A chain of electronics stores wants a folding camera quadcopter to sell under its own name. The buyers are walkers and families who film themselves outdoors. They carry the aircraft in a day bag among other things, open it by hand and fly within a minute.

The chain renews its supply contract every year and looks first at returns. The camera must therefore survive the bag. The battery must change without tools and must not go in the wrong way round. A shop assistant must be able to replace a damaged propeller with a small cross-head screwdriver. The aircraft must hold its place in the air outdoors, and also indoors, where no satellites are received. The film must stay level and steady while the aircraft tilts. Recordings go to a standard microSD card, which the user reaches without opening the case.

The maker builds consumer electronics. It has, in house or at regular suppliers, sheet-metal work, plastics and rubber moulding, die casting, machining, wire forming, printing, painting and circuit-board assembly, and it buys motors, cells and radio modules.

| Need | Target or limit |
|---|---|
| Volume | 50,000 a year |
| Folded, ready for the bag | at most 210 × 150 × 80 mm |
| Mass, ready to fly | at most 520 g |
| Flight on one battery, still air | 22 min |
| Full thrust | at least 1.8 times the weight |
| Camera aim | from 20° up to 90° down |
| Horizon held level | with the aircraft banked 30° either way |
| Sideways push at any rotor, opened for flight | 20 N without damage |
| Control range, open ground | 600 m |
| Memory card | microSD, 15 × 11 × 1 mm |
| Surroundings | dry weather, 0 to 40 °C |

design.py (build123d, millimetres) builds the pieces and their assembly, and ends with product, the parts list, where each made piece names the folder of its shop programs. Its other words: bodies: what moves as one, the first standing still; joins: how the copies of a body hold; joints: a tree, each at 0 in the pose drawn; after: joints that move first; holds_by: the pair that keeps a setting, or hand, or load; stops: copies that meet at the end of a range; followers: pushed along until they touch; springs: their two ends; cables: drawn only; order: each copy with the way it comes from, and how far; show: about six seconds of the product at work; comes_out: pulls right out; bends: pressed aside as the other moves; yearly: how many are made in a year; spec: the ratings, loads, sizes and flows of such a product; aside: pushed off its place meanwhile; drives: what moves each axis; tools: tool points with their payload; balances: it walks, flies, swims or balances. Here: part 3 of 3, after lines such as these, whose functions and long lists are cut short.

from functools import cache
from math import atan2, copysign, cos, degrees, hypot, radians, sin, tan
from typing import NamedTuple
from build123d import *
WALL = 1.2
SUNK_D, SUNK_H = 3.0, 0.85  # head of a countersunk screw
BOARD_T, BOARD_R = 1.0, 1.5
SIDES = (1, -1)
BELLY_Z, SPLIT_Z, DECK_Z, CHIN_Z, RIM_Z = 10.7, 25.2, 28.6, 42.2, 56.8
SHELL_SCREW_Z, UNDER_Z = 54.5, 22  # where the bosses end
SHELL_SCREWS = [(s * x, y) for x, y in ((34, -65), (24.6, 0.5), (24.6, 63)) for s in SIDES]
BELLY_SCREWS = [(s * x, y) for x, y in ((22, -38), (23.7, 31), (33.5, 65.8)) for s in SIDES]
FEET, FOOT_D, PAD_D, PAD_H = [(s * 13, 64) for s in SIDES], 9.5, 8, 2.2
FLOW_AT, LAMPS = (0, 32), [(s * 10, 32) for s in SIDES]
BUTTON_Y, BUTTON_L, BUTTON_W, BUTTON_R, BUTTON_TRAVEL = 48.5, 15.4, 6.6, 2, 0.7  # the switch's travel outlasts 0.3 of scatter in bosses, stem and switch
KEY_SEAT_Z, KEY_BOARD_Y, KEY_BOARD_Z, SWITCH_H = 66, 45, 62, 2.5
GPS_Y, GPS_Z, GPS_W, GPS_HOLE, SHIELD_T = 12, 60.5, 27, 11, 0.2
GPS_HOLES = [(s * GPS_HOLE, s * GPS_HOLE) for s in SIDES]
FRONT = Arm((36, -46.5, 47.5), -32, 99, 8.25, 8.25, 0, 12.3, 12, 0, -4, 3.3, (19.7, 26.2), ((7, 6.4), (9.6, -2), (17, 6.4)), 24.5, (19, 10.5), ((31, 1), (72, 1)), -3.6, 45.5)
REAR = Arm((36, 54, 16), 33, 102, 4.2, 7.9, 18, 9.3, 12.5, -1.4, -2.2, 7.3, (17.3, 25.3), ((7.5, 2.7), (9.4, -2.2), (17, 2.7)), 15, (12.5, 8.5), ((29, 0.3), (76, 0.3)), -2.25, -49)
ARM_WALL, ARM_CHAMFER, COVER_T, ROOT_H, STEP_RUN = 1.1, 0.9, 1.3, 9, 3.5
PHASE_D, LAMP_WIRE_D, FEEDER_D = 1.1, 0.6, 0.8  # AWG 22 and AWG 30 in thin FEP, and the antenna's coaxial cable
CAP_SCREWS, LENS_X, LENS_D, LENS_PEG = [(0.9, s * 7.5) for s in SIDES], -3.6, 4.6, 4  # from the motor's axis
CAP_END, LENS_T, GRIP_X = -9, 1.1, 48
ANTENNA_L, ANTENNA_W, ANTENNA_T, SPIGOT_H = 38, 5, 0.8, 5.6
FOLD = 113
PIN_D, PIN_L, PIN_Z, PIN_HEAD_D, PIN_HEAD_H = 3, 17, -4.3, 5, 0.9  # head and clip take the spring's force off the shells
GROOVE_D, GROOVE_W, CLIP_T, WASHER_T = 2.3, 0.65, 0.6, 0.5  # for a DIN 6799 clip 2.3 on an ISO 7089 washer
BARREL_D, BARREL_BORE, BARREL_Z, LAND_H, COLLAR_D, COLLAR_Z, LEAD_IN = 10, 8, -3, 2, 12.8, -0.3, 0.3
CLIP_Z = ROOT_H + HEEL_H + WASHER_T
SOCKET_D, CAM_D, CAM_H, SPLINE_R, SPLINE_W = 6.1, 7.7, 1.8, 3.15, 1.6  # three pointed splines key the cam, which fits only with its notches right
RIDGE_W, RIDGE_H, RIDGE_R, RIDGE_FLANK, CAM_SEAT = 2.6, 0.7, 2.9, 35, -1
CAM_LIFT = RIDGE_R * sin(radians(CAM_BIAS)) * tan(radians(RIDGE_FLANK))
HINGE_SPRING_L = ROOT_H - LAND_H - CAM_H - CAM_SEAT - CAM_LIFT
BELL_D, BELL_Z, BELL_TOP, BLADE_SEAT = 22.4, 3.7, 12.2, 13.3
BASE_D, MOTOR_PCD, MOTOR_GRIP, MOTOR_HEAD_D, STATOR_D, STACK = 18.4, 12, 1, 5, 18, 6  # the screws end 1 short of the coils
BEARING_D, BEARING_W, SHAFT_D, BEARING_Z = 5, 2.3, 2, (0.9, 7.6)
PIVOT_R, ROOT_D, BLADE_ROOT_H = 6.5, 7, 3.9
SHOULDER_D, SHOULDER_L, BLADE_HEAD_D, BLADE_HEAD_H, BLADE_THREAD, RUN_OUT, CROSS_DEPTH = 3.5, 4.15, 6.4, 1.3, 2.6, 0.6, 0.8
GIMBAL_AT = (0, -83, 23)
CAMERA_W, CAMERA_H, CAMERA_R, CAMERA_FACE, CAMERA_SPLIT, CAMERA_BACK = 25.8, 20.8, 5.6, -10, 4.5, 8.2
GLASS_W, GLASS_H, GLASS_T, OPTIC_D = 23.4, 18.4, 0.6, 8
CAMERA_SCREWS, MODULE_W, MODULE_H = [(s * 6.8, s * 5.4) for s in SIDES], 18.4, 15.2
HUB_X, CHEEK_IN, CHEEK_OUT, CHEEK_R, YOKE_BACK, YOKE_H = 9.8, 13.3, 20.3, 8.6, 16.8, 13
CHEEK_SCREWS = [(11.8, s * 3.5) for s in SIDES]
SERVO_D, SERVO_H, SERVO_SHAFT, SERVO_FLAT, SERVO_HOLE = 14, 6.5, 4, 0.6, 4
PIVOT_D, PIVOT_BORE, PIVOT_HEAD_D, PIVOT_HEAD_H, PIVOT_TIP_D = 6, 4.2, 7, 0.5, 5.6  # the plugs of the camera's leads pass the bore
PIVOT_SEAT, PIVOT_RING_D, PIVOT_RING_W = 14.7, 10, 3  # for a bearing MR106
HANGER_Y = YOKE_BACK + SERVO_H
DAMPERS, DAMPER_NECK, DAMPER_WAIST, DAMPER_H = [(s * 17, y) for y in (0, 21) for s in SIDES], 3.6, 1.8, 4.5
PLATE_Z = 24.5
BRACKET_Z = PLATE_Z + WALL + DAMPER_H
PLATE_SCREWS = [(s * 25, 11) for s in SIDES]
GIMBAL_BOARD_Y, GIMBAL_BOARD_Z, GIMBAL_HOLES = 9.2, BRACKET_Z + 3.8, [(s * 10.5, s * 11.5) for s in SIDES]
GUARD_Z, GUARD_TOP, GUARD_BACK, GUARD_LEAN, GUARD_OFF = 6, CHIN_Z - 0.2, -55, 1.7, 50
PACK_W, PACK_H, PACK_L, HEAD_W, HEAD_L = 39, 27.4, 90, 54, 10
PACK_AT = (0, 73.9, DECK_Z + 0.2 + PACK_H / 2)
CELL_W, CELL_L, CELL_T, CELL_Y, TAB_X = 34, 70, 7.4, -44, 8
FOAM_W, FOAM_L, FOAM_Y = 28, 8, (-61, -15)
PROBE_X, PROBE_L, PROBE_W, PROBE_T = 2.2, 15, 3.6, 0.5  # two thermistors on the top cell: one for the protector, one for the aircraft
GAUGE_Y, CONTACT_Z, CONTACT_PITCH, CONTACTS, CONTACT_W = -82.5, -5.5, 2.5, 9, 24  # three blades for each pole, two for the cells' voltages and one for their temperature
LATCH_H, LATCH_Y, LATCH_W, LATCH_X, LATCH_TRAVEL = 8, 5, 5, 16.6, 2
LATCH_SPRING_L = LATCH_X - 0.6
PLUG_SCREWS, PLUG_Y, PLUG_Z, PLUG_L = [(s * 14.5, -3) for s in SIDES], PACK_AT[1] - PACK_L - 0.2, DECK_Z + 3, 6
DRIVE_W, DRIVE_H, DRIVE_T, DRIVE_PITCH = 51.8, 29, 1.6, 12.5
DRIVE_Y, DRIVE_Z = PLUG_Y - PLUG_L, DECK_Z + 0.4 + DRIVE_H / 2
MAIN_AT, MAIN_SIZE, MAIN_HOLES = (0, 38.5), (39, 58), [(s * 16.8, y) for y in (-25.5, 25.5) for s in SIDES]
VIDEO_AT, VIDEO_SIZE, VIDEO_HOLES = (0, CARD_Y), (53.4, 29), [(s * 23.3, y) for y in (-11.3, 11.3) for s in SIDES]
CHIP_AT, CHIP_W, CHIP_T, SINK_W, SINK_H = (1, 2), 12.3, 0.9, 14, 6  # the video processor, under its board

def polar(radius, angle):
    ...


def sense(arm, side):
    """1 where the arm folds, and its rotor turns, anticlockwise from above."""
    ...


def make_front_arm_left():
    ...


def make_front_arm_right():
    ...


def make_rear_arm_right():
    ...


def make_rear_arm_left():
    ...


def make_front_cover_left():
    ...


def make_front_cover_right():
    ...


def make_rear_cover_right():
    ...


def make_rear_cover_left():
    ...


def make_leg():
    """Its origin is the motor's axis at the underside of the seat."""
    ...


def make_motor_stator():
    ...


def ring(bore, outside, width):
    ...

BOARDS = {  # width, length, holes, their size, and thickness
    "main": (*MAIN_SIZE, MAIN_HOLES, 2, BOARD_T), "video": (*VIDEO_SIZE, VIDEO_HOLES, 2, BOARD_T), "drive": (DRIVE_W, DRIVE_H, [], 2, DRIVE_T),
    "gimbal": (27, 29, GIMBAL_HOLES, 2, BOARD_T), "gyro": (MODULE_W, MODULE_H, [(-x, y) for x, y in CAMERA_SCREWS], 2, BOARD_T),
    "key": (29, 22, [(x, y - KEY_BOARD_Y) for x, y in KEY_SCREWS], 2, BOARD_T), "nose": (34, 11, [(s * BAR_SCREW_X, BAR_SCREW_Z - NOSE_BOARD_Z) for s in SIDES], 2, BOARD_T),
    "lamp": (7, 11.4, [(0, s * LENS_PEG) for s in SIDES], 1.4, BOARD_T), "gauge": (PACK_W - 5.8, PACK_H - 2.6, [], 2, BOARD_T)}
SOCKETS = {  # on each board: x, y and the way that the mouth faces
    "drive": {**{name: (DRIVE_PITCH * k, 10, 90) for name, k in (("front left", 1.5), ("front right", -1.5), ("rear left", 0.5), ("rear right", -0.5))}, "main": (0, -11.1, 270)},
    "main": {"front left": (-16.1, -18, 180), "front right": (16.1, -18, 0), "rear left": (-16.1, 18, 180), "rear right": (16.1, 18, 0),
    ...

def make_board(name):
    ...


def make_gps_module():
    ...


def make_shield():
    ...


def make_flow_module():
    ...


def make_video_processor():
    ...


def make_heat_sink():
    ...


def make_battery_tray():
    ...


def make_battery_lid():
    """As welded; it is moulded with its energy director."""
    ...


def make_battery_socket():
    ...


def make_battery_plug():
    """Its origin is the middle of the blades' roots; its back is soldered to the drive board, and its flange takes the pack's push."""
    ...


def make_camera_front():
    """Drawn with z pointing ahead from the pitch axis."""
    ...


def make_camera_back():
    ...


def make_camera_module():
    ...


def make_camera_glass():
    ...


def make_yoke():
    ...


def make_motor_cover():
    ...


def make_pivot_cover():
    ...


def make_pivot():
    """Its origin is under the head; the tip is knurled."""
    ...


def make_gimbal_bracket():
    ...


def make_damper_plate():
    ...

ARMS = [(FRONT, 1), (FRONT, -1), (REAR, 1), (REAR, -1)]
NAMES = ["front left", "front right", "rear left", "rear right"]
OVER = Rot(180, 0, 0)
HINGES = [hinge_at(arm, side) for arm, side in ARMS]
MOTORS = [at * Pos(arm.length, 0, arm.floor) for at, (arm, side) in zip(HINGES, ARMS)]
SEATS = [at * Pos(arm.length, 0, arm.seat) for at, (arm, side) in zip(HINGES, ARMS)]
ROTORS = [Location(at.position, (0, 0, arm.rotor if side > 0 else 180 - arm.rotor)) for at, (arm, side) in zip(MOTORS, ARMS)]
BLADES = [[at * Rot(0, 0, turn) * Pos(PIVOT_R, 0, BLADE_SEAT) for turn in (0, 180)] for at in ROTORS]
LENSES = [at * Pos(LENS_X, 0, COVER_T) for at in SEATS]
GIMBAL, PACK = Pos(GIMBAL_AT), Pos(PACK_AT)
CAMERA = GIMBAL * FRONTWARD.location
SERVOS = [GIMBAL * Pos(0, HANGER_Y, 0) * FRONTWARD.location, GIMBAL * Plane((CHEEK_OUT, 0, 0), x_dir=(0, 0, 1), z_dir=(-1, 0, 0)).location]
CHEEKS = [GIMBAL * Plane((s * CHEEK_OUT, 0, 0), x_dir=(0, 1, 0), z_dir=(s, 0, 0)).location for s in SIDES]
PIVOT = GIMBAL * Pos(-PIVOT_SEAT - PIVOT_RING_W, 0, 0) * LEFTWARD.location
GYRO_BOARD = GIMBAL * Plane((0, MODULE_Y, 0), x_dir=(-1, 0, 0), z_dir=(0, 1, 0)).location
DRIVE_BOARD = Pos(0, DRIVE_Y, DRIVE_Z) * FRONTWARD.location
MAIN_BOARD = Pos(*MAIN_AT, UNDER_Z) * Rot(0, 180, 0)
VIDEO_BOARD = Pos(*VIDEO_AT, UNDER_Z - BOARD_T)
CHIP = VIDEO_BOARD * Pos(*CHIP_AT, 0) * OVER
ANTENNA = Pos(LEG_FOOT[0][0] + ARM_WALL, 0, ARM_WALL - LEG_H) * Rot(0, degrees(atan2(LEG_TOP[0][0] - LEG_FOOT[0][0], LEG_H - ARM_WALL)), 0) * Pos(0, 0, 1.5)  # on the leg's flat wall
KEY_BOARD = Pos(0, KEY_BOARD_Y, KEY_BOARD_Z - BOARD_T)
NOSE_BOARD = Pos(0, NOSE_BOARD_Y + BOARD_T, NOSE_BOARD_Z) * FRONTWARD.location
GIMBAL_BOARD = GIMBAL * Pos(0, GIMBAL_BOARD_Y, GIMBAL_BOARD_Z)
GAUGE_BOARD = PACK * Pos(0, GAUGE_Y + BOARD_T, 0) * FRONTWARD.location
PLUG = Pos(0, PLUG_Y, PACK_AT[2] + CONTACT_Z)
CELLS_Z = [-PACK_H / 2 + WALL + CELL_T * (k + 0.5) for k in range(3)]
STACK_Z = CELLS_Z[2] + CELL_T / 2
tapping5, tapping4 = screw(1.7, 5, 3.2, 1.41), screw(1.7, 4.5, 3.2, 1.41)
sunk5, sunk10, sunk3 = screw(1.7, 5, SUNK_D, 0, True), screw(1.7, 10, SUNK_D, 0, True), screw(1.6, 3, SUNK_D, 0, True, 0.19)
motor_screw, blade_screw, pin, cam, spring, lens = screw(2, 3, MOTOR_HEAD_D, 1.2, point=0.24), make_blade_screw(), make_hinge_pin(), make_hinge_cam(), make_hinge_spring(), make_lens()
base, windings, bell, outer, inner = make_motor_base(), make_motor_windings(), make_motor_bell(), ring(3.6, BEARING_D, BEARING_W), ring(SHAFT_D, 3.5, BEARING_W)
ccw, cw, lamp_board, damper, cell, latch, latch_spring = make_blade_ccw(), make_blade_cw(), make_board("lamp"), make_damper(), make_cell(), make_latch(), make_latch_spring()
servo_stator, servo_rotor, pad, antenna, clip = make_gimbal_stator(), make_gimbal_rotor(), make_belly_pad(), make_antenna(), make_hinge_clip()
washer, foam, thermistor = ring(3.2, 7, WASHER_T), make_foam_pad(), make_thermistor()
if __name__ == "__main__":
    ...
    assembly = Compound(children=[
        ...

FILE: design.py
        NOSE_BOARD * make_board("nose"),  # Nose board-1
        MAIN_BOARD * make_board("main"),  # Main board-1
        VIDEO_BOARD * make_board("video"),  # Video board-1
        CHIP * make_video_processor(),  # Video processor-1
        CHIP * Pos(0, 0, CHIP_T) * make_heat_sink(),  # Heat sink-1
        DRIVE_BOARD * make_board("drive"),  # Drive board-1
        Pos(*FLOW_AT, UNDER_Z - BOARD_T) * OVER * make_flow_module(),  # Flow camera-1
        Pos(0, GPS_Y, GPS_Z) * make_gps_module(),  # Satellite module-1
        Pos(0, GPS_Y, GPS_Z - BOARD_T - SHIELD_T) * make_shield(),  # Shield-1
        PLUG * make_battery_plug(),  # Battery plug-1
        *[Pos(x, y, PAD_H) * pad for x, y in FEET],  # Belly pad
        *[Pos(x, y, SHELL_SCREW_Z - WALL) * OVER * tapping5 for x, y in SHELL_SCREWS],  # Shell screw
        *[Pos(x, y, UNDER_Z - WALL) * OVER * tapping5 for x, y in BELLY_SCREWS],  # Shell screw
        *[Pos(x, y + GPS_Y, GPS_Z - BOARD_T - SHIELD_T) * OVER * tapping5 for x, y in GPS_HOLES],  # Shell screw
        *[Pos(x, y + PLUG_Y, PLUG_Z + 1.3) * tapping5 for x, y in PLUG_SCREWS],  # Shell screw
        *[GIMBAL * Pos(x, y, PLATE_Z + WALL) * tapping5 for x, y in PLATE_SCREWS],  # Shell screw
        *[MAIN_BOARD * Pos(x, y, BOARD_T) * tapping5 for x, y in MAIN_HOLES],  # Shell screw
        *[VIDEO_BOARD * Pos(x, y, 0) * OVER * tapping5 for x, y in VIDEO_HOLES],  # Shell screw
        *[KEY_BOARD * Pos(x, y, 0) * OVER * tapping4 for x, y in BOARDS["key"][2]],  # Board screw
        *[NOSE_BOARD * Pos(x, y, 0) * OVER * tapping4 for x, y in BOARDS["nose"][2]],  # Board screw
        *[GIMBAL_BOARD * Pos(x, y, BOARD_T) * tapping4 for x, y in GIMBAL_HOLES],  # Board screw
        HINGES[0] * make_front_arm_left(),  # Front left arm-1
        HINGES[1] * make_front_arm_right(),  # Front right arm-1
        HINGES[2] * make_rear_arm_left(),  # Rear left arm-1
        HINGES[3] * make_rear_arm_right(),  # Rear right arm-1
        HINGES[0] * make_front_cover_left(),  # Front left cover-1
        HINGES[1] * make_front_cover_right(),  # Front right cover-1
        HINGES[2] * make_rear_cover_left(),  # Rear left cover-1
        HINGES[3] * make_rear_cover_right(),  # Rear right cover-1
        *[at * make_leg() for at in SEATS[:2]],  # Leg
        *[at * ANTENNA * antenna for at in SEATS[:2]],  # Antenna
        *[at * lens for at in LENSES],  # Lens
        *[Pos(x, y, BELLY_Z + WALL) * lens for x, y in LAMPS],  # Lens
        *[at * Pos(0, 0, LENS_T + BOARD_T) * Rot(0, 180, 0) * lamp_board for at in LENSES],  # Lamp board
        *[at * Pos(x, y * sense(arm, side), arm.bottom) * OVER * sunk5 for at, (arm, side) in zip(HINGES, ARMS) for x, y in arm.screws],  # Cover screw
        *[at * Pos(x, y, 0) * OVER * sunk5 for at in SEATS for x, y in CAP_SCREWS],  # Cover screw
        *[at * Pos(x, y, COVER_T) * sunk5 for at in CHEEKS for x, y in CHEEK_SCREWS],  # Cover screw
        *[at * Pos(0, 0, PIN_Z) * pin for at in HINGES],  # Hinge pin
        *[at * Pos(0, 0, CLIP_Z - WASHER_T) * washer for at in HINGES],  # Hinge washer
        *[at * Pos(0, 0, CLIP_Z) * clip for at in HINGES],  # Hinge clip
        *[at * Pos(0, 0, CAM_SEAT + CAM_LIFT) * cam for at in HINGES],  # Hinge cam
        *[at * Pos(0, 0, CAM_SEAT + CAM_LIFT + CAM_H) * spring for at in HINGES],  # Hinge spring
        *[at * base for at in MOTORS],  # Motor base
        *[at * make_motor_stator() for at in MOTORS],  # Motor stator
        *[at * windings for at in MOTORS],  # Motor windings
        *[at * Pos(0, 0, z) * outer for at in MOTORS for z in BEARING_Z],  # Motor bearing outer ring
        *[at * Pos(0, 0, z) * inner for at in MOTORS for z in BEARING_Z],  # Motor bearing inner ring
        *[at * bell for at in ROTORS],  # Motor bell
        *[at * Pos(*polar(MOTOR_PCD / 2, 120 * k), -MOTOR_GRIP) * OVER * motor_screw for at in MOTORS for k in range(3)],  # Motor screw
        *[at * ccw for at in BLADES[0] + BLADES[3]],  # Anticlockwise blade
        *[at * cw for at in BLADES[1] + BLADES[2]],  # Clockwise blade
        *[at * blade_screw for pair in BLADES for at in pair],  # Blade screw
        GIMBAL * Pos(0, 0, PLATE_Z) * make_damper_plate(),  # Damper plate-1
        *[GIMBAL * Pos(x, y, BRACKET_Z - DAMPER_H / 2) * damper for x, y in DAMPERS],  # Damper
        GIMBAL * make_gimbal_bracket(),  # Gimbal bracket-1
        GIMBAL_BOARD * make_board("gimbal"),  # Gimbal board-1
        *[at * servo_stator for at in SERVOS],  # Gimbal motor stator
        *[at * servo_rotor for at in SERVOS],  # Gimbal motor rotor
        *[SERVOS[0] * Pos(0, s * SERVO_HOLE, -1.4) * OVER * sunk3 for s in SIDES],  # Gimbal screw

        *[SERVOS[0] * Pos(s * SERVO_HOLE, 0, SERVO_H + 1.4) * sunk3 for s in SIDES],  # Gimbal screw
        *[CHEEKS[0] * Pos(s * SERVO_HOLE, 0, COVER_T) * sunk3 for s in SIDES],  # Gimbal screw
        GIMBAL * make_yoke(),  # Yoke-1
        CHEEKS[0] * make_motor_cover(),  # Motor cover-1
        CHEEKS[1] * make_pivot_cover(),  # Pivot cover-1
        PIVOT * ring(8.1, PIVOT_RING_D, PIVOT_RING_W),  # Pivot bearing outer ring-1
        PIVOT * ring(PIVOT_D, 8, PIVOT_RING_W),  # Pivot bearing inner ring-1
        PIVOT * make_pivot(),  # Pivot-1
        CAMERA * make_camera_front(),  # Camera front-1
        CAMERA * make_camera_back(),  # Camera back-1
        CAMERA * make_camera_module(),  # Camera module-1
        GYRO_BOARD * make_board("gyro"),  # Gyro board-1
        CAMERA * Pos(0, 0, -CAMERA_FACE - GLASS_T) * make_camera_glass(),  # Camera glass-1
        *[CAMERA * Pos(x, y, -CAMERA_BACK) * OVER * sunk10 for x, y in CAMERA_SCREWS],  # Camera screw
        PACK * make_battery_tray(),  # Battery tray-1
        PACK * Rot(0, 180, 0) * make_battery_lid(),  # Battery lid-1
        *[PACK * Pos(0, CELL_Y, z) * cell for z in CELLS_Z],  # Cell
        *[PACK * Pos(0, y, STACK_Z) * foam for y in FOAM_Y],  # Foam pad
        *[PACK * Pos(s * PROBE_X, GAUGE_Y + BOARD_T, STACK_Z) * thermistor for s in SIDES],  # Thermistor
        GAUGE_BOARD * make_board("gauge"),  # Protection board-1
        PACK * Pos(0, 0, CONTACT_Z) * make_battery_socket(),  # Battery socket-1
        *[PACK * Rot(0, turn, 0) * latch for turn in (0, 180)],  # Latch
        *[PACK * Pos(s * (LATCH_X - LATCH_SPRING_L), LATCH_Y, 0) * Rot(0, s * 90, 0) * latch_spring for s in SIDES],  # Latch spring
    ])


def copies(piece, *numbers):
    return [f"{piece}-{n}" for n in numbers]


def span(piece, first, last):
    return copies(piece, *range(first, last + 1))


def xyz(at, x=0.0, y=0.0, z=0.0):
    """A point of a placed piece, in the product."""
    return [round(v, 2) for v in (at * Pos(x, y, z)).position]


def made(material, finish, **more):
    return {"material": material, "finish": finish, **more}


def tapped(d, pitch, holes, z0, z1):
    return [{"male": False, "d": d, "pitch": pitch, "from": [x, y, z0], "to": [x, y, z1]} for x, y in holes]


def shank(d, pitch, length):
    return [{"male": True, "d": d, "pitch": pitch, "from": [0, 0, -SUNK_H], "to": [0, 0, -length]}]


GREY, DARK_GREY, BLACK, SMOKED = "#7d8286 paint", "#606364 plastic", "#1d2026 plastic", "#14171d clear"
MOTOR = "brushless outrunner motor 1806, 1400 KV, 11.1 V 6 A, shaft 2"
SERVO = "brushless gimbal motor 1104 with Hall sensors, 5 V 0.3 A"
PIVOT_BEARING = "ball bearing MR106ZZ, 6 x 10 x 3"
SWITCH = "tactile switch EVQP2, 4.7 x 3.5 x 2.5, travel 0.7, surface mount, 2.5 N"
MADE = {
    "Frame": made("PC-ABS", DARK_GREY), "Upper shell": made("ABS", GREY), "Belly cover": made("PC-ABS", DARK_GREY),
    "Guard": made("PC", SMOKED, flexible=True), "Light bar": made("PC", "#12a5e0 plastic"), "Left pod": made("ABS", BLACK), "Right pod": made("ABS", BLACK),
    "Button": made("ABS", "#454c58 plastic"), "Light guide": made("PC", "#12a5e0 plastic"), "Shield": made("nickel silver", "nickel silver"),
    **{f"{name.capitalize()} {part}": made("PA6-GF30", DARK_GREY) for name in NAMES for part in ("arm", "cover")},
    "Leg": made("PA6-GF30", DARK_GREY), "Lens": made("PC", "clear"), "Hinge pin": made("stainless steel 304", "stainless steel"),
    "Hinge cam": made("acetal (POM)", "white plastic"), "Hinge spring": made("spring steel", "spring steel"),
    "Anticlockwise blade": made("PA6-GF30", "#2a303b plastic"), "Clockwise blade": made("PA6-GF30", "#2a303b plastic"),
    "Blade screw": made("bolt steel 23MnB4", "blackened steel", threads=[{"male": True, "d": 2, "pitch": 0.4, "from": [0, 0, -0.4], "to": [0, 0, -BLADE_THREAD]}]),
    **{name: made("PA6-GF30", BLACK) for name in ("Damper plate", "Gimbal bracket", "Yoke", "Motor cover", "Pivot cover")},
    "Damper": made("silicone", "grey rubber"), "Pivot": made("brass C360", "brass"), "Camera front": made("ABS", "#3a3d44 plastic"), "Camera back": made("ABS", "#3a3d44 plastic"),
    "Battery tray": made("PC-ABS V0", DARK_GREY), "Battery lid": made("PC-ABS V0", DARK_GREY, set=True), "Latch": made("acetal (POM)", BLACK), "Latch spring": made("spring steel", "spring steel"),
    **{f"{name} board": made("FR4", "green") for name in ("Main", "Drive", "Video", "Gimbal", "Gyro", "Key", "Nose", "Lamp", "Protection")},
}
BOUGHT = {
    "Motor base": {"bought": MOTOR, "material": "aluminium 6061", "finish": "black anodised", "grams": 1.4, "threads": tapped(2, 0.4, [polar(MOTOR_PCD / 2, 120 * k) for k in range(3)], 0, 2.1)},
    "Motor stator": {"bought": MOTOR, "material": "silicon steel", "finish": "dark steel", "grams": 5.1},
    "Motor windings": {"bought": MOTOR, "material": "copper", "finish": "copper", "grams": 4},
    "Motor bearing outer ring": {"bought": MOTOR, "material": "bearing steel", "finish": "steel", "grams": 0.15},
    "Motor bearing inner ring": {"bought": MOTOR, "material": "bearing steel", "finish": "steel", "grams": 0.1},
    "Motor bell": {"bought": MOTOR, "material": "aluminium and steel", "finish": "#c4cad8 anodised aluminium", "grams": 7.5, "threads": tapped(2, 0.4, [(s * PIVOT_R, 0) for s in SIDES], BLADE_SEAT - RUN_OUT, BLADE_SEAT - BLADE_THREAD - 0.1)},
    "Gimbal motor stator": {"bought": SERVO, "material": "aluminium and copper", "finish": "black anodised", "grams": 2.6, "threads": tapped(1.6, 0.35, [(0, s * SERVO_HOLE) for s in SIDES], 0, 2.2)},
    "Gimbal motor rotor": {"bought": SERVO, "material": "aluminium and steel", "finish": "black anodised", "grams": 2.2, "threads": tapped(1.6, 0.35, [(s * SERVO_HOLE, 0) for s in SIDES], SERVO_H, 4.2)},
    "Pivot bearing outer ring": {"bought": PIVOT_BEARING, "material": "bearing steel", "finish": "steel", "grams": 0.4},
    "Pivot bearing inner ring": {"bought": PIVOT_BEARING, "material": "bearing steel", "finish": "steel", "grams": 0.3},
    "Video processor": {"bought": "camera processor SigmaStar SSC338Q with its DDR3 memory, QFN-128, 1.5 W", "material": "epoxy and silicon", "finish": "black plastic", "grams": 0.4},
    "Heat sink": {"bought": "finned heat sink 14 x 14 x 6 with thermal tape", "material": "aluminium 6063", "finish": "black anodised", "grams": 1.5},
    "Camera module": {"bought": "camera module 4K with M8 lens, four MIPI lanes and a DF36 socket, 3.3 V 0.5 W", "material": "glass and plastic", "finish": "black plastic", "grams": 3.5},
    "Camera glass": {"bought": "cover glass 23.4 x 18.4 x 0.6", "material": "glass", "finish": SMOKED, "grams": 0.6},
    "Flow camera": {"bought": "optical-flow camera module, 3.3 V 0.1 W", "material": "plastic", "finish": "black plastic", "grams": 1.2},
    "Satellite module": {"bought": "GNSS receiver module with 18 mm patch antenna, 3.3 V 0.15 W", "material": "ceramic", "finish": "#d8b9a0 ceramic", "grams": 9},
    "Switch body": {"bought": SWITCH, "material": "plastic", "finish": "steel", "grams": 0.1}, "Switch plunger": {"bought": SWITCH, "material": "plastic", "finish": "black plastic", "grams": 0.02},
    "Cell": {"bought": "lithium polymer pouch cell 743470, 3.7 V, 1820 mAh, 15 C", "material": "aluminium foil pouch", "finish": "aluminium", "grams": 40},
    "Antenna": {"bought": "self-adhesive printed meander dipole antenna, 2.4 and 5 GHz, 38 x 5 x 0.8, on 0.8 coaxial cable with U.FL plug", "material": "FR4", "finish": "black plastic", "grams": 0.6},
    "Foam pad": {"bought": "self-adhesive open-cell foam strip 28 x 8 x 4", "material": "foam", "finish": "black foam", "grams": 0.1},
    "Thermistor": {"bought": "film thermistor NTC 10k, 15 x 3.6 x 0.5", "material": "polyimide film", "finish": "#b9772a plastic", "grams": 0.05},
    "Battery plug": {"bought": "blade plug, 9 ways at 2.5, 10 A a blade, for a board, with flange", "material": "plastic and brass", "finish": "black plastic", "grams": 3},
    "Battery socket": {"bought": "blade socket, 9 ways at 2.5, 10 A a blade, for a board", "material": "plastic and bronze", "finish": "black plastic", "grams": 2.6},
    "Belly pad": {"bought": "FOOT 8x2.2"}, "Hinge clip": {"bought": "DIN6799 2.3"}, "Hinge washer": {"bought": "ISO7089 M3"},
    "Motor screw": {"bought": "wafer-head screw M2 x 3, head 5", "material": "steel", "finish": "blackened steel", "grams": 0.22, "threads": [{"male": True, "d": 2, "pitch": 0.4, "from": [0, 0, 0], "to": [0, 0, -3]}]},
    "Shell screw": {"bought": "TAPPING 1.7x5"}, "Board screw": {"bought": "TAPPING 1.7x4.5"},
    "Cover screw": {"bought": "countersunk tapping screw 1.7 x 5", "material": "steel", "finish": "blackened steel", "grams": 0.08, "threads": shank(1.7, -0.64, 5)},
    "Camera screw": {"bought": "countersunk tapping screw 1.7 x 10", "material": "steel", "finish": "blackened steel", "grams": 0.17, "threads": shank(1.7, -0.64, 10)},
    "Gimbal screw": {"bought": "countersunk screw ISO 7046 M1.6 x 3", "material": "steel", "finish": "blackened steel", "grams": 0.06, "threads": shank(1.6, 0.35, 3)},
}

UP, DOWN, AFT, AHEAD, LEFT, RIGHT = [0, 0, 1], [0, 0, -1], [0, 1, 0], [0, -1, 0], [1, 0, 0], [-1, 0, 0]
BLADE_NAMES = [copies("Anticlockwise blade", 1, 2), copies("Clockwise blade", 1, 2), copies("Clockwise blade", 3, 4), copies("Anticlockwise blade", 3, 4)]
STOWED = [(12.5, 97, -84)] * 2 + [(8, 93, -88)] * 2  # rotor and its two blades, laid back along the arm for folding
BLADE_SWING = (-128.5, 135)  # each way until it meets the other blade


def put(what, way=None, travel=30):
    return {"put": what, "from": way, "travel": travel} if way else {"put": what}


def stowed(k, turned=0):
    rotor, one, other = STOWED[k]
    return {f"{NAMES[k]} rotor": rotor + turned, f"{NAMES[k]} blade 1": one, f"{NAMES[k]} blade 2": other}


def limb(k):
    """The bodies, joints and steps of arm k with its rotor."""
    (arm, side), name, n = ARMS[k], NAMES[k], k + 1
    beam, cover, axis = f"{name.capitalize()} arm-1", f"{name.capitalize()} cover-1", [0, 0, sense(arm, side)]
    lower = "Frame-1" if arm is FRONT else "Belly cover-1"
    fixed = [f"Motor base-{n}", f"Motor stator-{n}", f"Motor windings-{n}", *copies("Motor bearing outer ring", 2 * n - 1, 2 * n)]
    turning = [f"Motor bell-{n}", *copies("Motor bearing inner ring", 2 * n - 1, 2 * n)]
    motor_screws, beam_screws, cap_screws = span("Motor screw", 3 * n - 2, 3 * n), copies("Cover screw", 2 * n - 1, 2 * n), copies("Cover screw", 2 * n + 7, 2 * n + 8)
    cap, lens, lamp, cam = f"Leg-{n}" if arm is FRONT else cover, f"Lens-{n}", f"Lamp board-{n}", f"Hinge cam-{n}"
    antenna = copies("Antenna", n) if arm is FRONT else []
    first = stowed(k) | (stowed(k + 2) | {f"{NAMES[k + 2]} fold": FOLD} if arm is FRONT else {})  # the leg ends up where the open rear arm stands
    return {
        "bodies": {f"{name} arm": [*dict.fromkeys([beam, cover, cap]), lens, lamp, *antenna, *fixed, *motor_screws, *beam_screws, *cap_screws, f"Hinge spring-{n}"], f"{name} cam": [cam],
                   f"{name} rotor": [*turning, *copies("Blade screw", 2 * n - 1, 2 * n)], **{f"{name} blade {b + 1}": [BLADE_NAMES[k][b]] for b in (0, 1)}},
        "joins": [[lens, cap, "glue"], [lamp, lens, "glue"], *([rod, cap, "glue"] for rod in antenna), [f"Hinge pin-{n}", lower, "press"], [f"Hinge clip-{n}", f"Hinge pin-{n}", "snap"]],
        "joints": [{"name": f"{name} fold", "type": "hinge", "on": "frame", "moves": f"{name} arm", "at": xyz(HINGES[k]), "axis": axis, "range": [0, FOLD], "after": first, "holds_by": [cam, lower]},
                   {"name": f"{name} cam", "type": "slide", "on": f"{name} arm", "moves": f"{name} cam", "at": xyz(HINGES[k]), "axis": UP, "range": [-CAM_LIFT, RIDGE_H - CAM_LIFT + 0.1]},
                   {"name": f"{name} rotor", "type": "hinge", "on": f"{name} arm", "moves": f"{name} rotor", "at": xyz(MOTORS[k]), "axis": axis},
                   *({"name": f"{name} blade {b + 1}", "type": "hinge", "on": f"{name} rotor", "moves": f"{name} blade {b + 1}", "at": xyz(BLADES[k][b]), "axis": axis, "range": list(BLADE_SWING)} for b in (0, 1))],  # spin throws the blades open
        "stops": [*({"joint": f"{name} fold", "at": end, "between": [beam, lower]} for end in (0, FOLD)),
                  *({"joint": f"{name} blade {b + 1}", "at": end, "between": [BLADE_NAMES[k][b], BLADE_NAMES[k][1 - b]]} for b in (0, 1) for end in BLADE_SWING)],
        "followers": [{"joint": f"{name} cam", "between": [cam, lower], "toward": -1}],
        "springs": [{"copy": f"Hinge spring-{n}", "from": [f"{name} cam", xyz(HINGES[k], z=ROOT_H - LAND_H - HINGE_SPRING_L)], "to": [f"{name} arm", xyz(HINGES[k], z=ROOT_H - LAND_H)]}],
        "drives": [{"joint": f"{name} rotor", "by": [f"Motor stator-{n}", f"Motor bell-{n}"], "rated": 0.02, "peak": 0.038, "speed": 54000}],  # 6.8 mN m an ampere, 3 A and 5.5 A; 9,000 rpm
        "steps": [{"group": f"{name} lamp", "steps": [put([cap]), put([lens], UP, 10), put([lamp], UP, 10), *(put([rod], UP, 50) for rod in antenna)]},
                  {"group": f"{name} arm", "steps": [put([beam]), put(fixed + turning, UP), put(motor_screws, DOWN, 15), put([f"@{name} lamp"], DOWN, 15), *([put([cover], DOWN, 15)] if arm is FRONT else []), put(beam_screws + cap_screws, DOWN, 60)]}],
    }


LIMBS = [limb(k) for k in range(4)]


def hang(k):
    """The steps that put arm k on its pin; a press holds it down while the clip slides in from behind."""
    n, behind_root = k + 1, [round(v, 2) for v in (HINGES[k] * Pos(-4.6, 0, 0)).position - HINGES[k].position]
    return [put(copies("Hinge pin", n), DOWN, 25), put(copies("Hinge cam", n), UP), put(copies("Hinge spring", n), UP), put([f"@{NAMES[k]} arm"], UP),
            put(copies("Hinge washer", n), UP, 15), {"put": copies("Hinge clip", n), "path": [behind_root, [0, 0, 15]]}]


def gathered(key):
    return [item for one in LIMBS for item in one[key]]


def socket(board, at, to, height):
    """The mouth of a board's socket, in the product; height: of its middle over the board's underside."""
    x, y, mouth = SOCKETS[board][to]
    dx, dy = polar(4.2 if board == "drive" and to in NAMES else 0 if to == "antenna" else 1.4 if "gyro" in (board, to) or to == "camera" else 2.9, mouth)
    return xyz(at, x + dx, y + dy, height)


def cable(d, colour, *runs):
    """runs: a body and the points at which it holds the cable. At each point the cable lies on the arc through its neighbours."""
    held = [(body, Vector(point)) for body, points in runs for point in points]
    chords = [b - a for (_, a), (_, b) in zip(held, held[1:])]
    ways = [(u * (v.length / u.length) + v * (u.length / v.length)).normalized() for u, v in zip(chords, chords[1:])] or [chords[0].normalized()]
    first, last = (chord.normalized() * 2 * chord.normalized().dot(way) - way for chord, way in ((chords[0], ways[0]), (chords[-1], ways[-1])))
    ways = [first, *ways[:len(held) - 2], last]
    return {"d": d, "finish": f"{colour} rubber", "through": [[body, [round(v, 2) for v in point], [round(v, 3) for v in way]] for (body, point), way in zip(held, ways)]}


def harness(d, *runs, colours=("white", "black")):
    """Wires side by side along one way; unless their colours are given, the supply with the signals, and the return."""
    side, wires = None, [[] for _ in colours]
    for body, point, way in cable(d, "", *runs)["through"]:
        way = Vector(way)
        side = (side - way * side.dot(way) if side else way.cross(Vector(0, 0, 1))).normalized()
        for n, wire in enumerate(wires):
            u, v = polar(d / 2 / sin(radians(180 / len(wires))), 360 * n / len(wires))
            wire.append((body, [Vector(point) + side * u + way.cross(side) * v]))
    return [cable(d, colour, *wire) for colour, wire in zip(colours, wires)]


def ribbon(d, colours, *runs):
    """Wires in a flat row. runs: a body, and its points, each with the direction in which the row lies."""
    spread = [d * (n - (len(colours) - 1) / 2) for n in range(len(colours))]
    return [cable(d, colour, *((body, [Vector(point) + Vector(way).normalized() * step for point, way in points]) for body, points in runs)) for colour, step in zip(colours, spread)]


def bend(u, v, radius, start, end):
    """Points of a cable's bend about (u, v), 30 degrees apart, with a short straight run after it."""
    way = 1 if end > start else -1
    points = [(u + du, v + dv) for du, dv in (polar(radius, angle) for angle in range(start, end + way, 30 * way))]
    du, dv = polar(radius / 4, end + 90 * way)
    return [*points, (points[-1][0] + du, points[-1][1] + dv)]


# The ways of the left arms' leads from their sockets to the hinge, each with a loop that gives the 11 mm which folding takes
MOTOR_TRUNKS = {
    FRONT: [((18.7, -33.4, 50), LEFT), ((18.5, -33.6, 42), LEFT), ((18.2, -35.2, 37.6), LEFT), ((17.9, -39, 36), LEFT), ((17.6, -42.8, 37.6), LEFT), ((17.4, -44.3, 41.5), LEFT),
            ((18.6, -44.3, 46.3), (1, 0, -0.6)), ((23, -44.3, 49.2), (0.2, 0, -1))],
    REAR: [((7, -34.5, 48), LEFT), ((10.5, -40, 36), LEFT), ((12, -41, 25), LEFT), ((12.3, -38, 17.5), LEFT), ((12.8, -31, 14), LEFT), ((14.5, -19, 13.8), (1, 0, -0.6)), ((17, -5, 14.1), (0.3, 0, -1)),
           *(((x, y, 14.2), DOWN) for x, y in ((18, 10), (18.2, 28), (17.8, 36.5), (14.5, 41), (9.3, 43), (6.8, 47.5), (10.5, 52))), ((17, 51.3, 15), DOWN), ((23.3, 50.9, 17), DOWN)]}
FRONT_LANE = [(14.3, -22, 17), (14.6, -35, 17.4), (15, -43, 22), (15, -47, 31), (13.5, -47.5, 41), (13, -44, 49), (14.5, -40, 53.5), (19, -40.5, 54), (23.3, -43.6, 51.9)]
LAMP_TRUNKS = {FRONT: [(21.6, 20.1, 19.4), (23.3, 17, 19), (22, 12, 18), (18.5, 5, 17.1), (15, -8, 17), *FRONT_LANE],
               REAR: [*((x, 56.5, z) for x, z in bend(19.6, 16.9, 2.6, 60, -90)), (15, 55.5, 15), (12.2, 52, 16.9), (13, 47.8, 17), (17.5, 46, 16.8), (22, 48.3, 18.5), (25, 51, 19.7)]}


def arm_cables(k):
    """Motor, lamp and antenna leads of arm k: from their boards, round the hinge's barrel and along the channel."""
    (arm, side), body, name = ARMS[k], f"{NAMES[k]} arm", NAMES[k]
    end, lane, turn = arm.length, arm.lane, sense(arm, side)
    placed = lambda points, dx=0, dz=0: [(side * (x + dx), y, z + dz) for x, y, z in points]
    inside = lambda points: [xyz(HINGES[k], u, v * turn, w) for u, v, w in points]
    barrel = lambda w: [(-7, -4.3, w), (-3.5, -5.1, w), (0, -5.85, w), (3.4, -5, w)]
    channel = lambda w: [(x, lane, w) for x in (29, GRIP_X - 8, GRIP_X, GRIP_X + 8, 70, 76)]
    x, y, z = socket("drive", DRIVE_BOARD, name, DRIVE_T + 1)
    over = [((x, y, z), (side, 0, 0)), *(((x, u, v), (side, 0, 0)) for u, v in bend(y - 4.2, z + 0.5, 4.2, 30, 180))]
    trunk = [((side * u, v, w), (side * du, dv, dw)) for (u, v, w), (du, dv, dw) in MOTOR_TRUNKS[arm]]
    upright = inside([*barrel(1.9), (8, lane / 2 - 1.9, 2.9), (15, lane, 3), *channel(3)])
    across_arm = (HINGES[k] * Pos(0, turn, 0)).position - HINGES[k].position
    rise = [((end - 16, -1.2, arm.floor / 3 + 1.6), across_arm + Vector(0, 0, -0.5)), *(((end - 11.3 + u, 0, arm.floor + 1.4 + w), across_arm) for u, w in (polar(4.6, angle) for angle in (-90, -45, 0))), ((end - 6.7, 0, arm.floor + BELL_Z - 0.7), across_arm)]
    leads = ribbon(PHASE_D, ("black", "grey", "white"), ("frame", over + trunk), (body, [*((point, DOWN) for point in upright), *((inside([point])[0], way) for point, way in rise)]))
    beside = [(8, lane / 2 - 1, 4), (13, lane + 1.2, 4), (20, lane + 1.2, 4.2)]
    lamp = [(end - 17, -2.2, arm.floor / 3 + 3.6), (end - 11, -3, arm.seat + 5.2), (end + LENS_X - 1.5, -1.5, arm.seat + 4.4), (end + LENS_X + 1.9, 0, arm.seat + 3.5)]
    leads += harness(LAMP_WIRE_D, ("frame", [socket("main", MAIN_BOARD, name, 2.5), *placed(LAMP_TRUNKS[arm])]), (body, inside(barrel(3.9) + beside + channel(5.2) + lamp)), colours=("red", "blue"))
    if arm is FRONT:
        if side > 0:
            start = [socket("main", MAIN_BOARD, "antenna", 2.8), (11.5, 44, 18.3), (12.6, 30, 17.4), (12.8, 10, 17), *placed(FRONT_LANE[:-1], -1.3)]
        else:
            start = [socket("video", VIDEO_BOARD, "antenna", -1.8), (-14.3, -36, 19.4), *placed(FRONT_LANE[2:-1], -1.3)]
        root = [(8, lane / 2 - 3.1, 4.2), (13, lane - 1.2, 4.2), (20, lane - 1.2, 4.4)]
        leg = [(end - 19, -3, 6), (end - 12, 1.8, 1.6), (end - 6, 2.2, 0.5), (end + 1, 1.5, 0.4), (end + 4.8, 0.6, -1.3), (end + 6.2, 0, -6), (end + 5.9, 0, -16)]
        feed = xyz(SEATS[k] * ANTENNA, ANTENNA_T + FEEDER_D / 2, 0, ANTENNA_L / 2)
        leads.append(cable(FEEDER_D, "grey", ("frame", start + placed(FRONT_LANE[-1:], 0, 0.8)), (body, [*inside(barrel(4.7) + root + channel(6.3) + leg), feed])))
    return leads


def roll_loop(side, inward=0.0):
    """A lead hangs in a loop behind each cheek, which gives the 10 mm that rolling takes."""
    return on_gimbal([(side * (x - inward), y, z - inward * (z < -4)) for x, y, z in ((12.5, 26.3, 17), (10.8, 26.5, 7), (9.6, 26.5, -3), (11, 26.5, -7.2), (14.8, 26.3, -8.6), (18.3, 25, -6))])


def on_gimbal(points):
    return [xyz(GIMBAL, *point) for point in points]


def through_pivot(z):
    """From behind the right cheek, between its cover and the pivot's head, and along the pitch axis."""
    return on_gimbal([(-19, 21.8, z - 1.6), (-19.1, YOKE_BACK, z), (-19.4, 9, z), *((x, y, z) for x, y in bend(-15.5, 3.8, 4, 180, 270))])


# Rails: 11.1 V, 23 A at most, from the three cells through the protection board (30 A fuse, cut-off, balancing, thermistor) and the blade plug to the drive board;
#   from there 11.1 V, 1 A, through a 2 A fuse and the link (J6 to J5) to the main board; 5 V, 2 A, from its step-down converter, which the button starts
#   and the processor holds on; 3.3 V, 0.6 A, from a regulator behind that. The video board makes its own 3.3, 1.8, 1.5 and 1.0 V, the gimbal board its own 3.3 V.
#   The link also brings each cell's voltage and the pack's temperature to the flight processor, which lands before the protector cuts off.
#   The pack is charged outside the aircraft, through its blade socket.
# Rotor motors, 5.5 A each: controllers U1 to U4, gate drivers U5 to U8, bridges Q1 to Q24 and sockets J1 to J4 of the drive board, by the three thick wires
#   of each arm; at the sockets of the two clockwise rotors the board crosses two phases. Each controller has a line of its own to the flight processor,
#   and answers on it with its rotor's speed. They have no sensor and no brake; the stop command drops RUN, which takes the supply off all gate drivers.
# Gimbal motors, 0.3 A each, and their Hall sensors: drivers U2 and U3 (1.3 A) and sockets J2 and J3 of the gimbal board, by a lead of seven wires each.
#   The attitude that they hold comes from the gyro board in the camera: J4 of the gimbal board, through the hollow pivot.
# Arm lamps: Q1 and Q2 and sockets J1 to J4 of the main board, by the red and blue wires. Button, charge LEDs and compass: J7. Satellite receiver: J6.
#   Video board: J8, of seven ways, so that no other lead of the board fits it. Control antenna, in the left leg: J9. Flow camera, inertial sensor and barometer sit on the main board.
# Camera: J2 of the video board, by 20 micro-coaxial wires with a DF36 plug at each end, through the hollow pivot. Gimbal board: J3. Nose lamp: J4. Video antenna, in the right leg: J6.
# All sockets of main and video board face the belly, and are plugged before it is closed; the motors' sockets of the drive board face the upper shell, which goes on last.
CABLES = [
    *(lead for k in range(4) for lead in arm_cables(k)),
    *harness(1.2, ("frame", [socket("drive", DRIVE_BOARD, "main", DRIVE_T + 1.5), *((0, y, z) for y, z in bend(DRIVE_Y - DRIVE_T + 2.9, 30, 4.4, 210, 270)), (-1.5, -12, 25.6), (-4, -4, 25),
                             (-5.2, 1.5, 22.3), (-5.5, 6, 19.9), socket("main", MAIN_BOARD, "drive", 2.5)])),
    *harness(0.8, ("frame", [socket("main", MAIN_BOARD, "video", 2.5), (8.4, 6.5, 19.5), (9.8, 3.5, 19.5), (13, 1.5, 19.5), (14.9, -1.5, 19.5), socket("video", VIDEO_BOARD, "main", -1.5)])),
    *harness(0.9, ("frame", [socket("main", MAIN_BOARD, "satellite", 2.5), (22.8, 41, 21.2), (24.3, 40.4, 25), (24.5, 40.6, 30), (24.3, 44, 36), (24.3, 50, 42), (24.3, 46, 49), (24.2, 24, 52), (23, 17.8, 56.5), (19.5, 16.4, 61), (GPS_W / 2, GPS_Y + 4, GPS_Z + 1.5)])),
    *harness(0.9, ("frame", [socket("main", MAIN_BOARD, "key", 2.5), (-22.8, 41, 21.2), (-24.3, 40.4, 25), (-24.5, 39, 30), (-24.3, 33, 36), (-24.3, 18, 39), (-24.3, 12, 45), (-24.3, 18, 51), (-24.2, 33, 52), (-22.8, 39, 56), (-19, 40.9, 58.8), (-13, 41.5, 59.5), socket("key", KEY_BOARD, "main", -1.5)])),
    *harness(0.6, ("frame", [socket("video", VIDEO_BOARD, "nose", -1.5), (17.4, -36.5, 19.8), (17.4, -42, 22.3), (18, -48, 31), (18.5, -50.5, 42), (22.5, -58, 51.5), (23.5, -70, 52), (23.5, -83, 52), (17.5, -90, 52.3), socket("nose", NOSE_BOARD, "video", -1.5)])),
    *harness(0.8, ("frame", [socket("video", VIDEO_BOARD, "gimbal", -1.5), (9.8, -37, 20.5), (6.3, -44, 29), (2, -45, 42), (-6, -48, 54), (-8.5, -53.5, 58.8), socket("gimbal", GIMBAL_BOARD, "video", 2.5)])),
    *harness(0.6, ("frame", [socket("gimbal", GIMBAL_BOARD, "roll", 2.5), *on_gimbal([(1.6, 28.6, 34.5), (1.8, 30.2, 29), (4, 27.5, 19), (9.3, 25.2, 9.5), (10, 22.6, 3.5), (SERVO_D / 2, HANGER_Y - 1.1, 0.5)])])),
    *harness(0.6, ("frame", [socket("gimbal", GIMBAL_BOARD, "pitch", 2.5), *on_gimbal([(17.5, 13.7, 36.3), (18.5, 21.5, 35.5), (15, 29.5, 30), (12, 29, 23.5)]), *roll_loop(1)]),
             ("yoke", on_gimbal([(18.6, 21.3, -1.4), (18.4, YOKE_BACK, 0), (19, SERVO_D / 2, 0)]))),
    cable(1.2, "black", ("frame", [socket("video", VIDEO_BOARD, "camera", -0.9), (0, -36, 20.3), (-3.5, -42, 23.5), (-5.5, -46, 31), (-7.5, -47.6, 40), (-9, -49.2, 44.8), (-11, -52.8, 46.6), (-12.3, -56, 44.2), *roll_loop(-1)]),
          ("yoke", through_pivot(0.5)), ("camera", on_gimbal([(-10.5, -0.1, 0.6), (-8, 1.1, 1)]))),
    *harness(0.5, ("frame", [socket("gimbal", GIMBAL_BOARD, "gyro", 1.9), *on_gimbal([(-17, 15.5, 36.3), (-18.5, 22, 35.5), (-15, 29.5, 30), (-11, 29, 23.5)]), *roll_loop(-1, 1.4)]), ("yoke", through_pivot(-0.6)),
             ("camera", [*on_gimbal([(-10, -0.8, -0.2), (-8, -1, 2.3), (-8.8, -0.6, 5), (-10.2, 1.8, 5.5), (-10.1, 4.2, 5.2), (-7.8, 5.5, 3.8)]), socket("gyro", GYRO_BOARD, "gimbal", 1.9)])),
]

product = {
    "name": "Folding camera quadcopter",
    "yearly": 50000,
    "pieces": {**{name: {"folder": name.lower().replace(" ", "_"), **entry} for name, entry in MADE.items()}, **BOUGHT},
    "bodies": {
        "frame": ["Frame-1"],  # with the gimbal's bracket, which floats on its dampers
        **{name: parts for one in LIMBS for name, parts in one["bodies"].items()},
        "yoke": ["Yoke-1", "Gimbal motor rotor-1", "Gimbal motor stator-2", "Motor cover-1", "Pivot cover-1", "Pivot bearing outer ring-1", *span("Gimbal screw", 3, 6), *span("Cover screw", 17, 20)],
        "camera": ["Camera front-1", "Camera back-1", "Camera module-1", "Gyro board-1", "Camera glass-1", "Gimbal motor rotor-2", "Pivot-1", "Pivot bearing inner ring-1", *copies("Camera screw", 1, 2)],
        "guard": ["Guard-1"], "button": ["Button-1", "Switch plunger-1"],  # the button only rests on the plunger, whose spring lifts both
        "battery": ["Battery tray-1", "Battery lid-1", *span("Cell", 1, 3), *copies("Foam pad", 1, 2), *copies("Thermistor", 1, 2), "Protection board-1", "Battery socket-1", *copies("Latch spring", 1, 2)],
        "left latch": ["Latch-1"], "right latch": ["Latch-2"],
    },
    "joins": [  # blade, motor and gimbal screws also have locking compound on their threads
        *gathered("joins"), ["Light bar-1", "Upper shell-1", "glue"], ["Switch body-1", "Key board-1", "solder"], ["Flow camera-1", "Main board-1", "solder"],
        ["Battery plug-1", "Drive board-1", "solder"], ["Video processor-1", "Video board-1", "solder"], ["Heat sink-1", "Video processor-1", "glue"],
        *([f"Lens-{n}", "Belly cover-1", "glue"] for n in (5, 6)), *([f"Belly pad-{n}", "Belly cover-1", "glue"] for n in (1, 2)),
        *([f"Damper-{n}", part, "snap"] for n in range(1, 5) for part in ("Damper plate-1", "Gimbal bracket-1")),
        ["Pivot bearing outer ring-1", "Yoke-1", "press"], ["Pivot-1", "Camera front-1", "press"], ["Pivot bearing inner ring-1", "Pivot-1", "press"],
        ["Gimbal motor rotor-2", "Camera front-1", "press"], ["Camera glass-1", "Camera front-1", "glue"],
        ["Battery lid-1", "Battery tray-1", "weld"], ["Cell-1", "Battery tray-1", "glue"], ["Cell-2", "Cell-1", "glue"], ["Cell-3", "Cell-2", "glue"],  # the weld is ultrasonic, the glue double-sided tape
        *([f"{piece}-{n}", "Cell-3", "glue"] for piece in ("Foam pad", "Thermistor") for n in (1, 2)),
        *([part, "Protection board-1", "solder"] for part in ("Battery socket-1", *span("Cell", 1, 3), *copies("Thermistor", 1, 2))),
    ],
    "joints": [
        {"name": "guard", "type": "slide", "on": "frame", "moves": "guard", "at": [0, GUARD_BACK, GUARD_TOP], "axis": AHEAD, "range": [0, GUARD_OFF], "comes_out": True, "holds_by": ["Guard-1", "Frame-1"]},
        *gathered("joints"),
        {"name": "gimbal roll", "type": "hinge", "on": "frame", "moves": "yoke", "at": list(GIMBAL_AT), "axis": AFT, "range": [-30, 30], "after": {"guard": GUARD_OFF}},
        {"name": "gimbal pitch", "type": "hinge", "on": "yoke", "moves": "camera", "at": list(GIMBAL_AT), "axis": LEFT, "range": [-35, 105], "after": {"guard": GUARD_OFF}},  # 15 past each aim, since the camera tilts with the nose
        {"name": "button", "type": "slide", "on": "frame", "moves": "button", "at": [0, BUTTON_Y, KEY_SEAT_Z], "axis": DOWN, "range": [0, BUTTON_TRAVEL], "holds_by": ["Switch plunger-1", "Switch body-1"]},
        {"name": "battery", "type": "slide", "on": "frame", "moves": "battery", "at": list(PACK_AT), "axis": AFT, "range": [0, PACK_L + 5], "comes_out": True,
         "after": {"left latch": LATCH_TRAVEL, "right latch": LATCH_TRAVEL}, "holds_by": ["Latch-1", "Frame-1"]},  # both latches hold it
        *({"name": f"{name} latch", "type": "slide", "on": "battery", "moves": f"{name} latch", "at": xyz(PACK, s * LATCH_X, LATCH_Y), "axis": [-s, 0, 0], "range": [0, LATCH_TRAVEL]} for name, s in (("left", 1), ("right", -1))),
    ],
    "stops": [
        *gathered("stops"), {"joint": "guard", "at": 0, "between": ["Guard-1", "Frame-1"]}, {"joint": "battery", "at": 0, "between": ["Battery tray-1", "Frame-1"]},
        {"joint": "button", "at": 0, "between": ["Button-1", "Upper shell-1"]}, {"joint": "button", "at": BUTTON_TRAVEL, "between": ["Switch plunger-1", "Switch body-1"]},
        *({"joint": f"{name} latch", "at": end, "between": [f"Latch-{n}", "Battery tray-1"]} for name, n in (("left", 1), ("right", 2)) for end in (0, LATCH_TRAVEL)),
    ],
    "followers": gathered("followers"),
    "bends": [["Guard-1", "Frame-1"]],  # only its two sides spring, as the nubs pass the hooks
    "springs": [*gathered("springs"), *({"copy": f"Latch spring-{n}", "from": ["battery", xyz(PACK, s * (LATCH_X - LATCH_SPRING_L), LATCH_Y)], "to": [f"{name} latch", xyz(PACK, s * LATCH_X, LATCH_Y)]} for name, n, s in (("left", 1, 1), ("right", 2, -1)))],
    "drives": [*gathered("drives"), *({"joint": joint, "by": [f"Gimbal motor stator-{n}", f"Gimbal motor rotor-{n}"], "rated": 0.002, "peak": 0.003, "speed": 300} for n, joint in ((1, "gimbal roll"), (2, "gimbal pitch")))],
    "tools": [{"on": "Camera front-1", "at": xyz(CAMERA, z=-CAMERA_FACE), "payload_kg": 0}],  # it carries nothing but its own camera
    "balances": True,  # it flies; open it stands on its legs and pads, folded it lies on its pads and its guard
    "cables": CABLES,
    "order": [
        *gathered("steps"),

        {"group": "camera", "steps": [put(["Camera front-1"]), put(["Camera glass-1"], AHEAD, 10), put(["Camera module-1"], AFT, 20), put(["Gyro board-1"], AFT, 10), put(["Camera back-1"], AFT, 15), put(copies("Camera screw", 1, 2), AFT, 15)]},  # its two leads hang out of the wide hub, and are threaded through cheek and pivot
        {"group": "pitch drive", "steps": [put(["Motor cover-1"]), put(["Gimbal motor stator-2", "Gimbal motor rotor-2"], RIGHT, 15), put(copies("Gimbal screw", 5, 6), LEFT, 10)]},
        {"group": "pivot", "steps": [put(["Pivot-1"]), put(["Pivot bearing outer ring-1", "Pivot bearing inner ring-1"], LEFT, 15)]},  # the head lies on the anvil, and a sleeve presses the inner ring
        {"group": "gimbal", "steps": [
            put(["Damper plate-1"]), put(span("Damper", 1, 4), UP, 10), put(["Gimbal bracket-1"], UP, 45), put(["Gimbal motor stator-1", "Gimbal motor rotor-1"], AHEAD), put(copies("Gimbal screw", 1, 2), AFT, 10),
            put(["Yoke-1"], AHEAD), put(copies("Gimbal screw", 3, 4), AHEAD), put(["@camera"], AHEAD), put(["@pitch drive"], LEFT, 20),
            put(["@pivot"], RIGHT, 20),  # a nest holds camera and cheek, and a stepped punch bears on the head and the outer ring at once
            put(["Pivot cover-1"], RIGHT, 10), put(copies("Cover screw", 17, 18), LEFT, 10), put(copies("Cover screw", 19, 20), RIGHT, 10),
            put(["Gimbal board-1"], UP, 10), put(copies("Board screw", 5, 6), UP, 10)]},
        {"group": "nose lamp", "steps": [put(["Light bar-1"]), put(["Nose board-1"], AFT, 10), put(copies("Board screw", 3, 4), AFT, 10)]},
        {"group": "keys", "steps": [put(["Key board-1"]), put(["Switch body-1", "Switch plunger-1"], UP, 10)]},
        {"group": "top", "steps": [
            put(["Upper shell-1"]), {"put": ["@nose lamp"], "path": [[0, 6, 0], [0, 0, -30]]}, put(["Button-1", "Light guide-1"], DOWN), put(["@keys"], DOWN), put(copies("Board screw", 1, 2), DOWN),
            put(["Satellite module-1"], DOWN), put(["Shield-1"], DOWN), put(copies("Shell screw", 13, 14), DOWN)]},
        {"group": "main board", "steps": [put(["Main board-1"]), put(["Flow camera-1"], DOWN, 15)]},
        {"group": "video board", "steps": [put(["Video board-1"]), put(["Video processor-1"], DOWN, 10), put(["Heat sink-1"], DOWN, 10)]},
        {"group": "drive board", "steps": [put(["Drive board-1"]), put(["Battery plug-1"], AFT, 15)]},
        {"group": "belly", "steps": [put(["Belly cover-1"]), put(copies("Lens", 5, 6), UP), put(copies("Belly pad", 1, 2), DOWN, 10), *hang(2), *hang(3)]},
        {"group": "contacts", "steps": [put(["Protection board-1"]), put(["Battery socket-1"], AHEAD, 15)]},
        {"group": "cells", "steps": [put(["Cell-1"]), put(["Cell-2"], UP), put(["Cell-3"], UP), put(copies("Foam pad", 1, 2), UP), put(["@contacts"], AHEAD, 15), put(copies("Thermistor", 1, 2), UP)]},  # the tabs are soldered flat, then folded
        {"group": "battery", "steps": [put(["Battery tray-1"]), put(["@cells"], UP), put(copies("Latch", 1, 2), UP), put(copies("Latch spring", 1, 2), UP), put(["Battery lid-1"], UP)]},
        put(["Frame-1"]), put(["@drive board"], UP, 35), put(copies("Shell screw", 15, 16), UP, 35),
        *hang(0), *hang(1), put(["@gimbal"], UP, 60), put(copies("Shell screw", 17, 18), UP),
        put(["@video board"], DOWN), put(span("Shell screw", 23, 26), DOWN), put(["@main board"], DOWN), put(span("Shell screw", 19, 22), DOWN),
        put(["@belly"], DOWN, 40), put(span("Shell screw", 7, 12), DOWN),
        put(["Left pod-1", "Right pod-1"], UP), put(["@top"], UP), put(span("Shell screw", 1, 6), DOWN, 60),
        put([blade for pair in BLADE_NAMES for blade in pair], UP, 15), put(span("Blade screw", 1, 8), UP, 15),
        {**put(["@battery"], AFT, 100), "aside": {"Latch-1": [-LATCH_TRAVEL, 0, 0], "Latch-2": [LATCH_TRAVEL, 0, 0]}},  # the latches come in with the pack, and their lead-ins press them back
        put(["Guard-1"], AHEAD, GUARD_OFF),
    ],
    "show": [
        {"move": {"guard": GUARD_OFF}, "seconds": 0.5}, {"move": {"button": BUTTON_TRAVEL}, "light": True, "seconds": 0.2},
        {"move": {"button": 0, "gimbal roll": 25, **{f"{name} rotor": 720 for name in NAMES}}, "seconds": 0.8, "steady": True},
        {"move": {"gimbal roll": -25, "gimbal pitch": 90, **{f"{name} rotor": 2160 for name in NAMES}}, "seconds": 1.3, "steady": True},
        {"move": {"gimbal roll": 0, "gimbal pitch": 0, **{f"{name} rotor": 2880 for name in NAMES}}, "seconds": 0.8, "steady": True},
        {"move": {"guard": 0, **{joint: value for k in range(4) for joint, value in stowed(k, 2880).items()}}, "seconds": 0.8},
        {"move": {f"{name} fold": FOLD for name in NAMES[2:]}, "seconds": 0.9}, {"move": {f"{name} fold": FOLD for name in NAMES[:2]}, "seconds": 0.9},
    ],
    "spec": {"grams": 460, "volts": 11.1, "watts": 55, "run_hours": 0.37},  # the mass is an estimate; the time is the rated best, and a steady hover takes 62 W and lasts 19 minutes
}
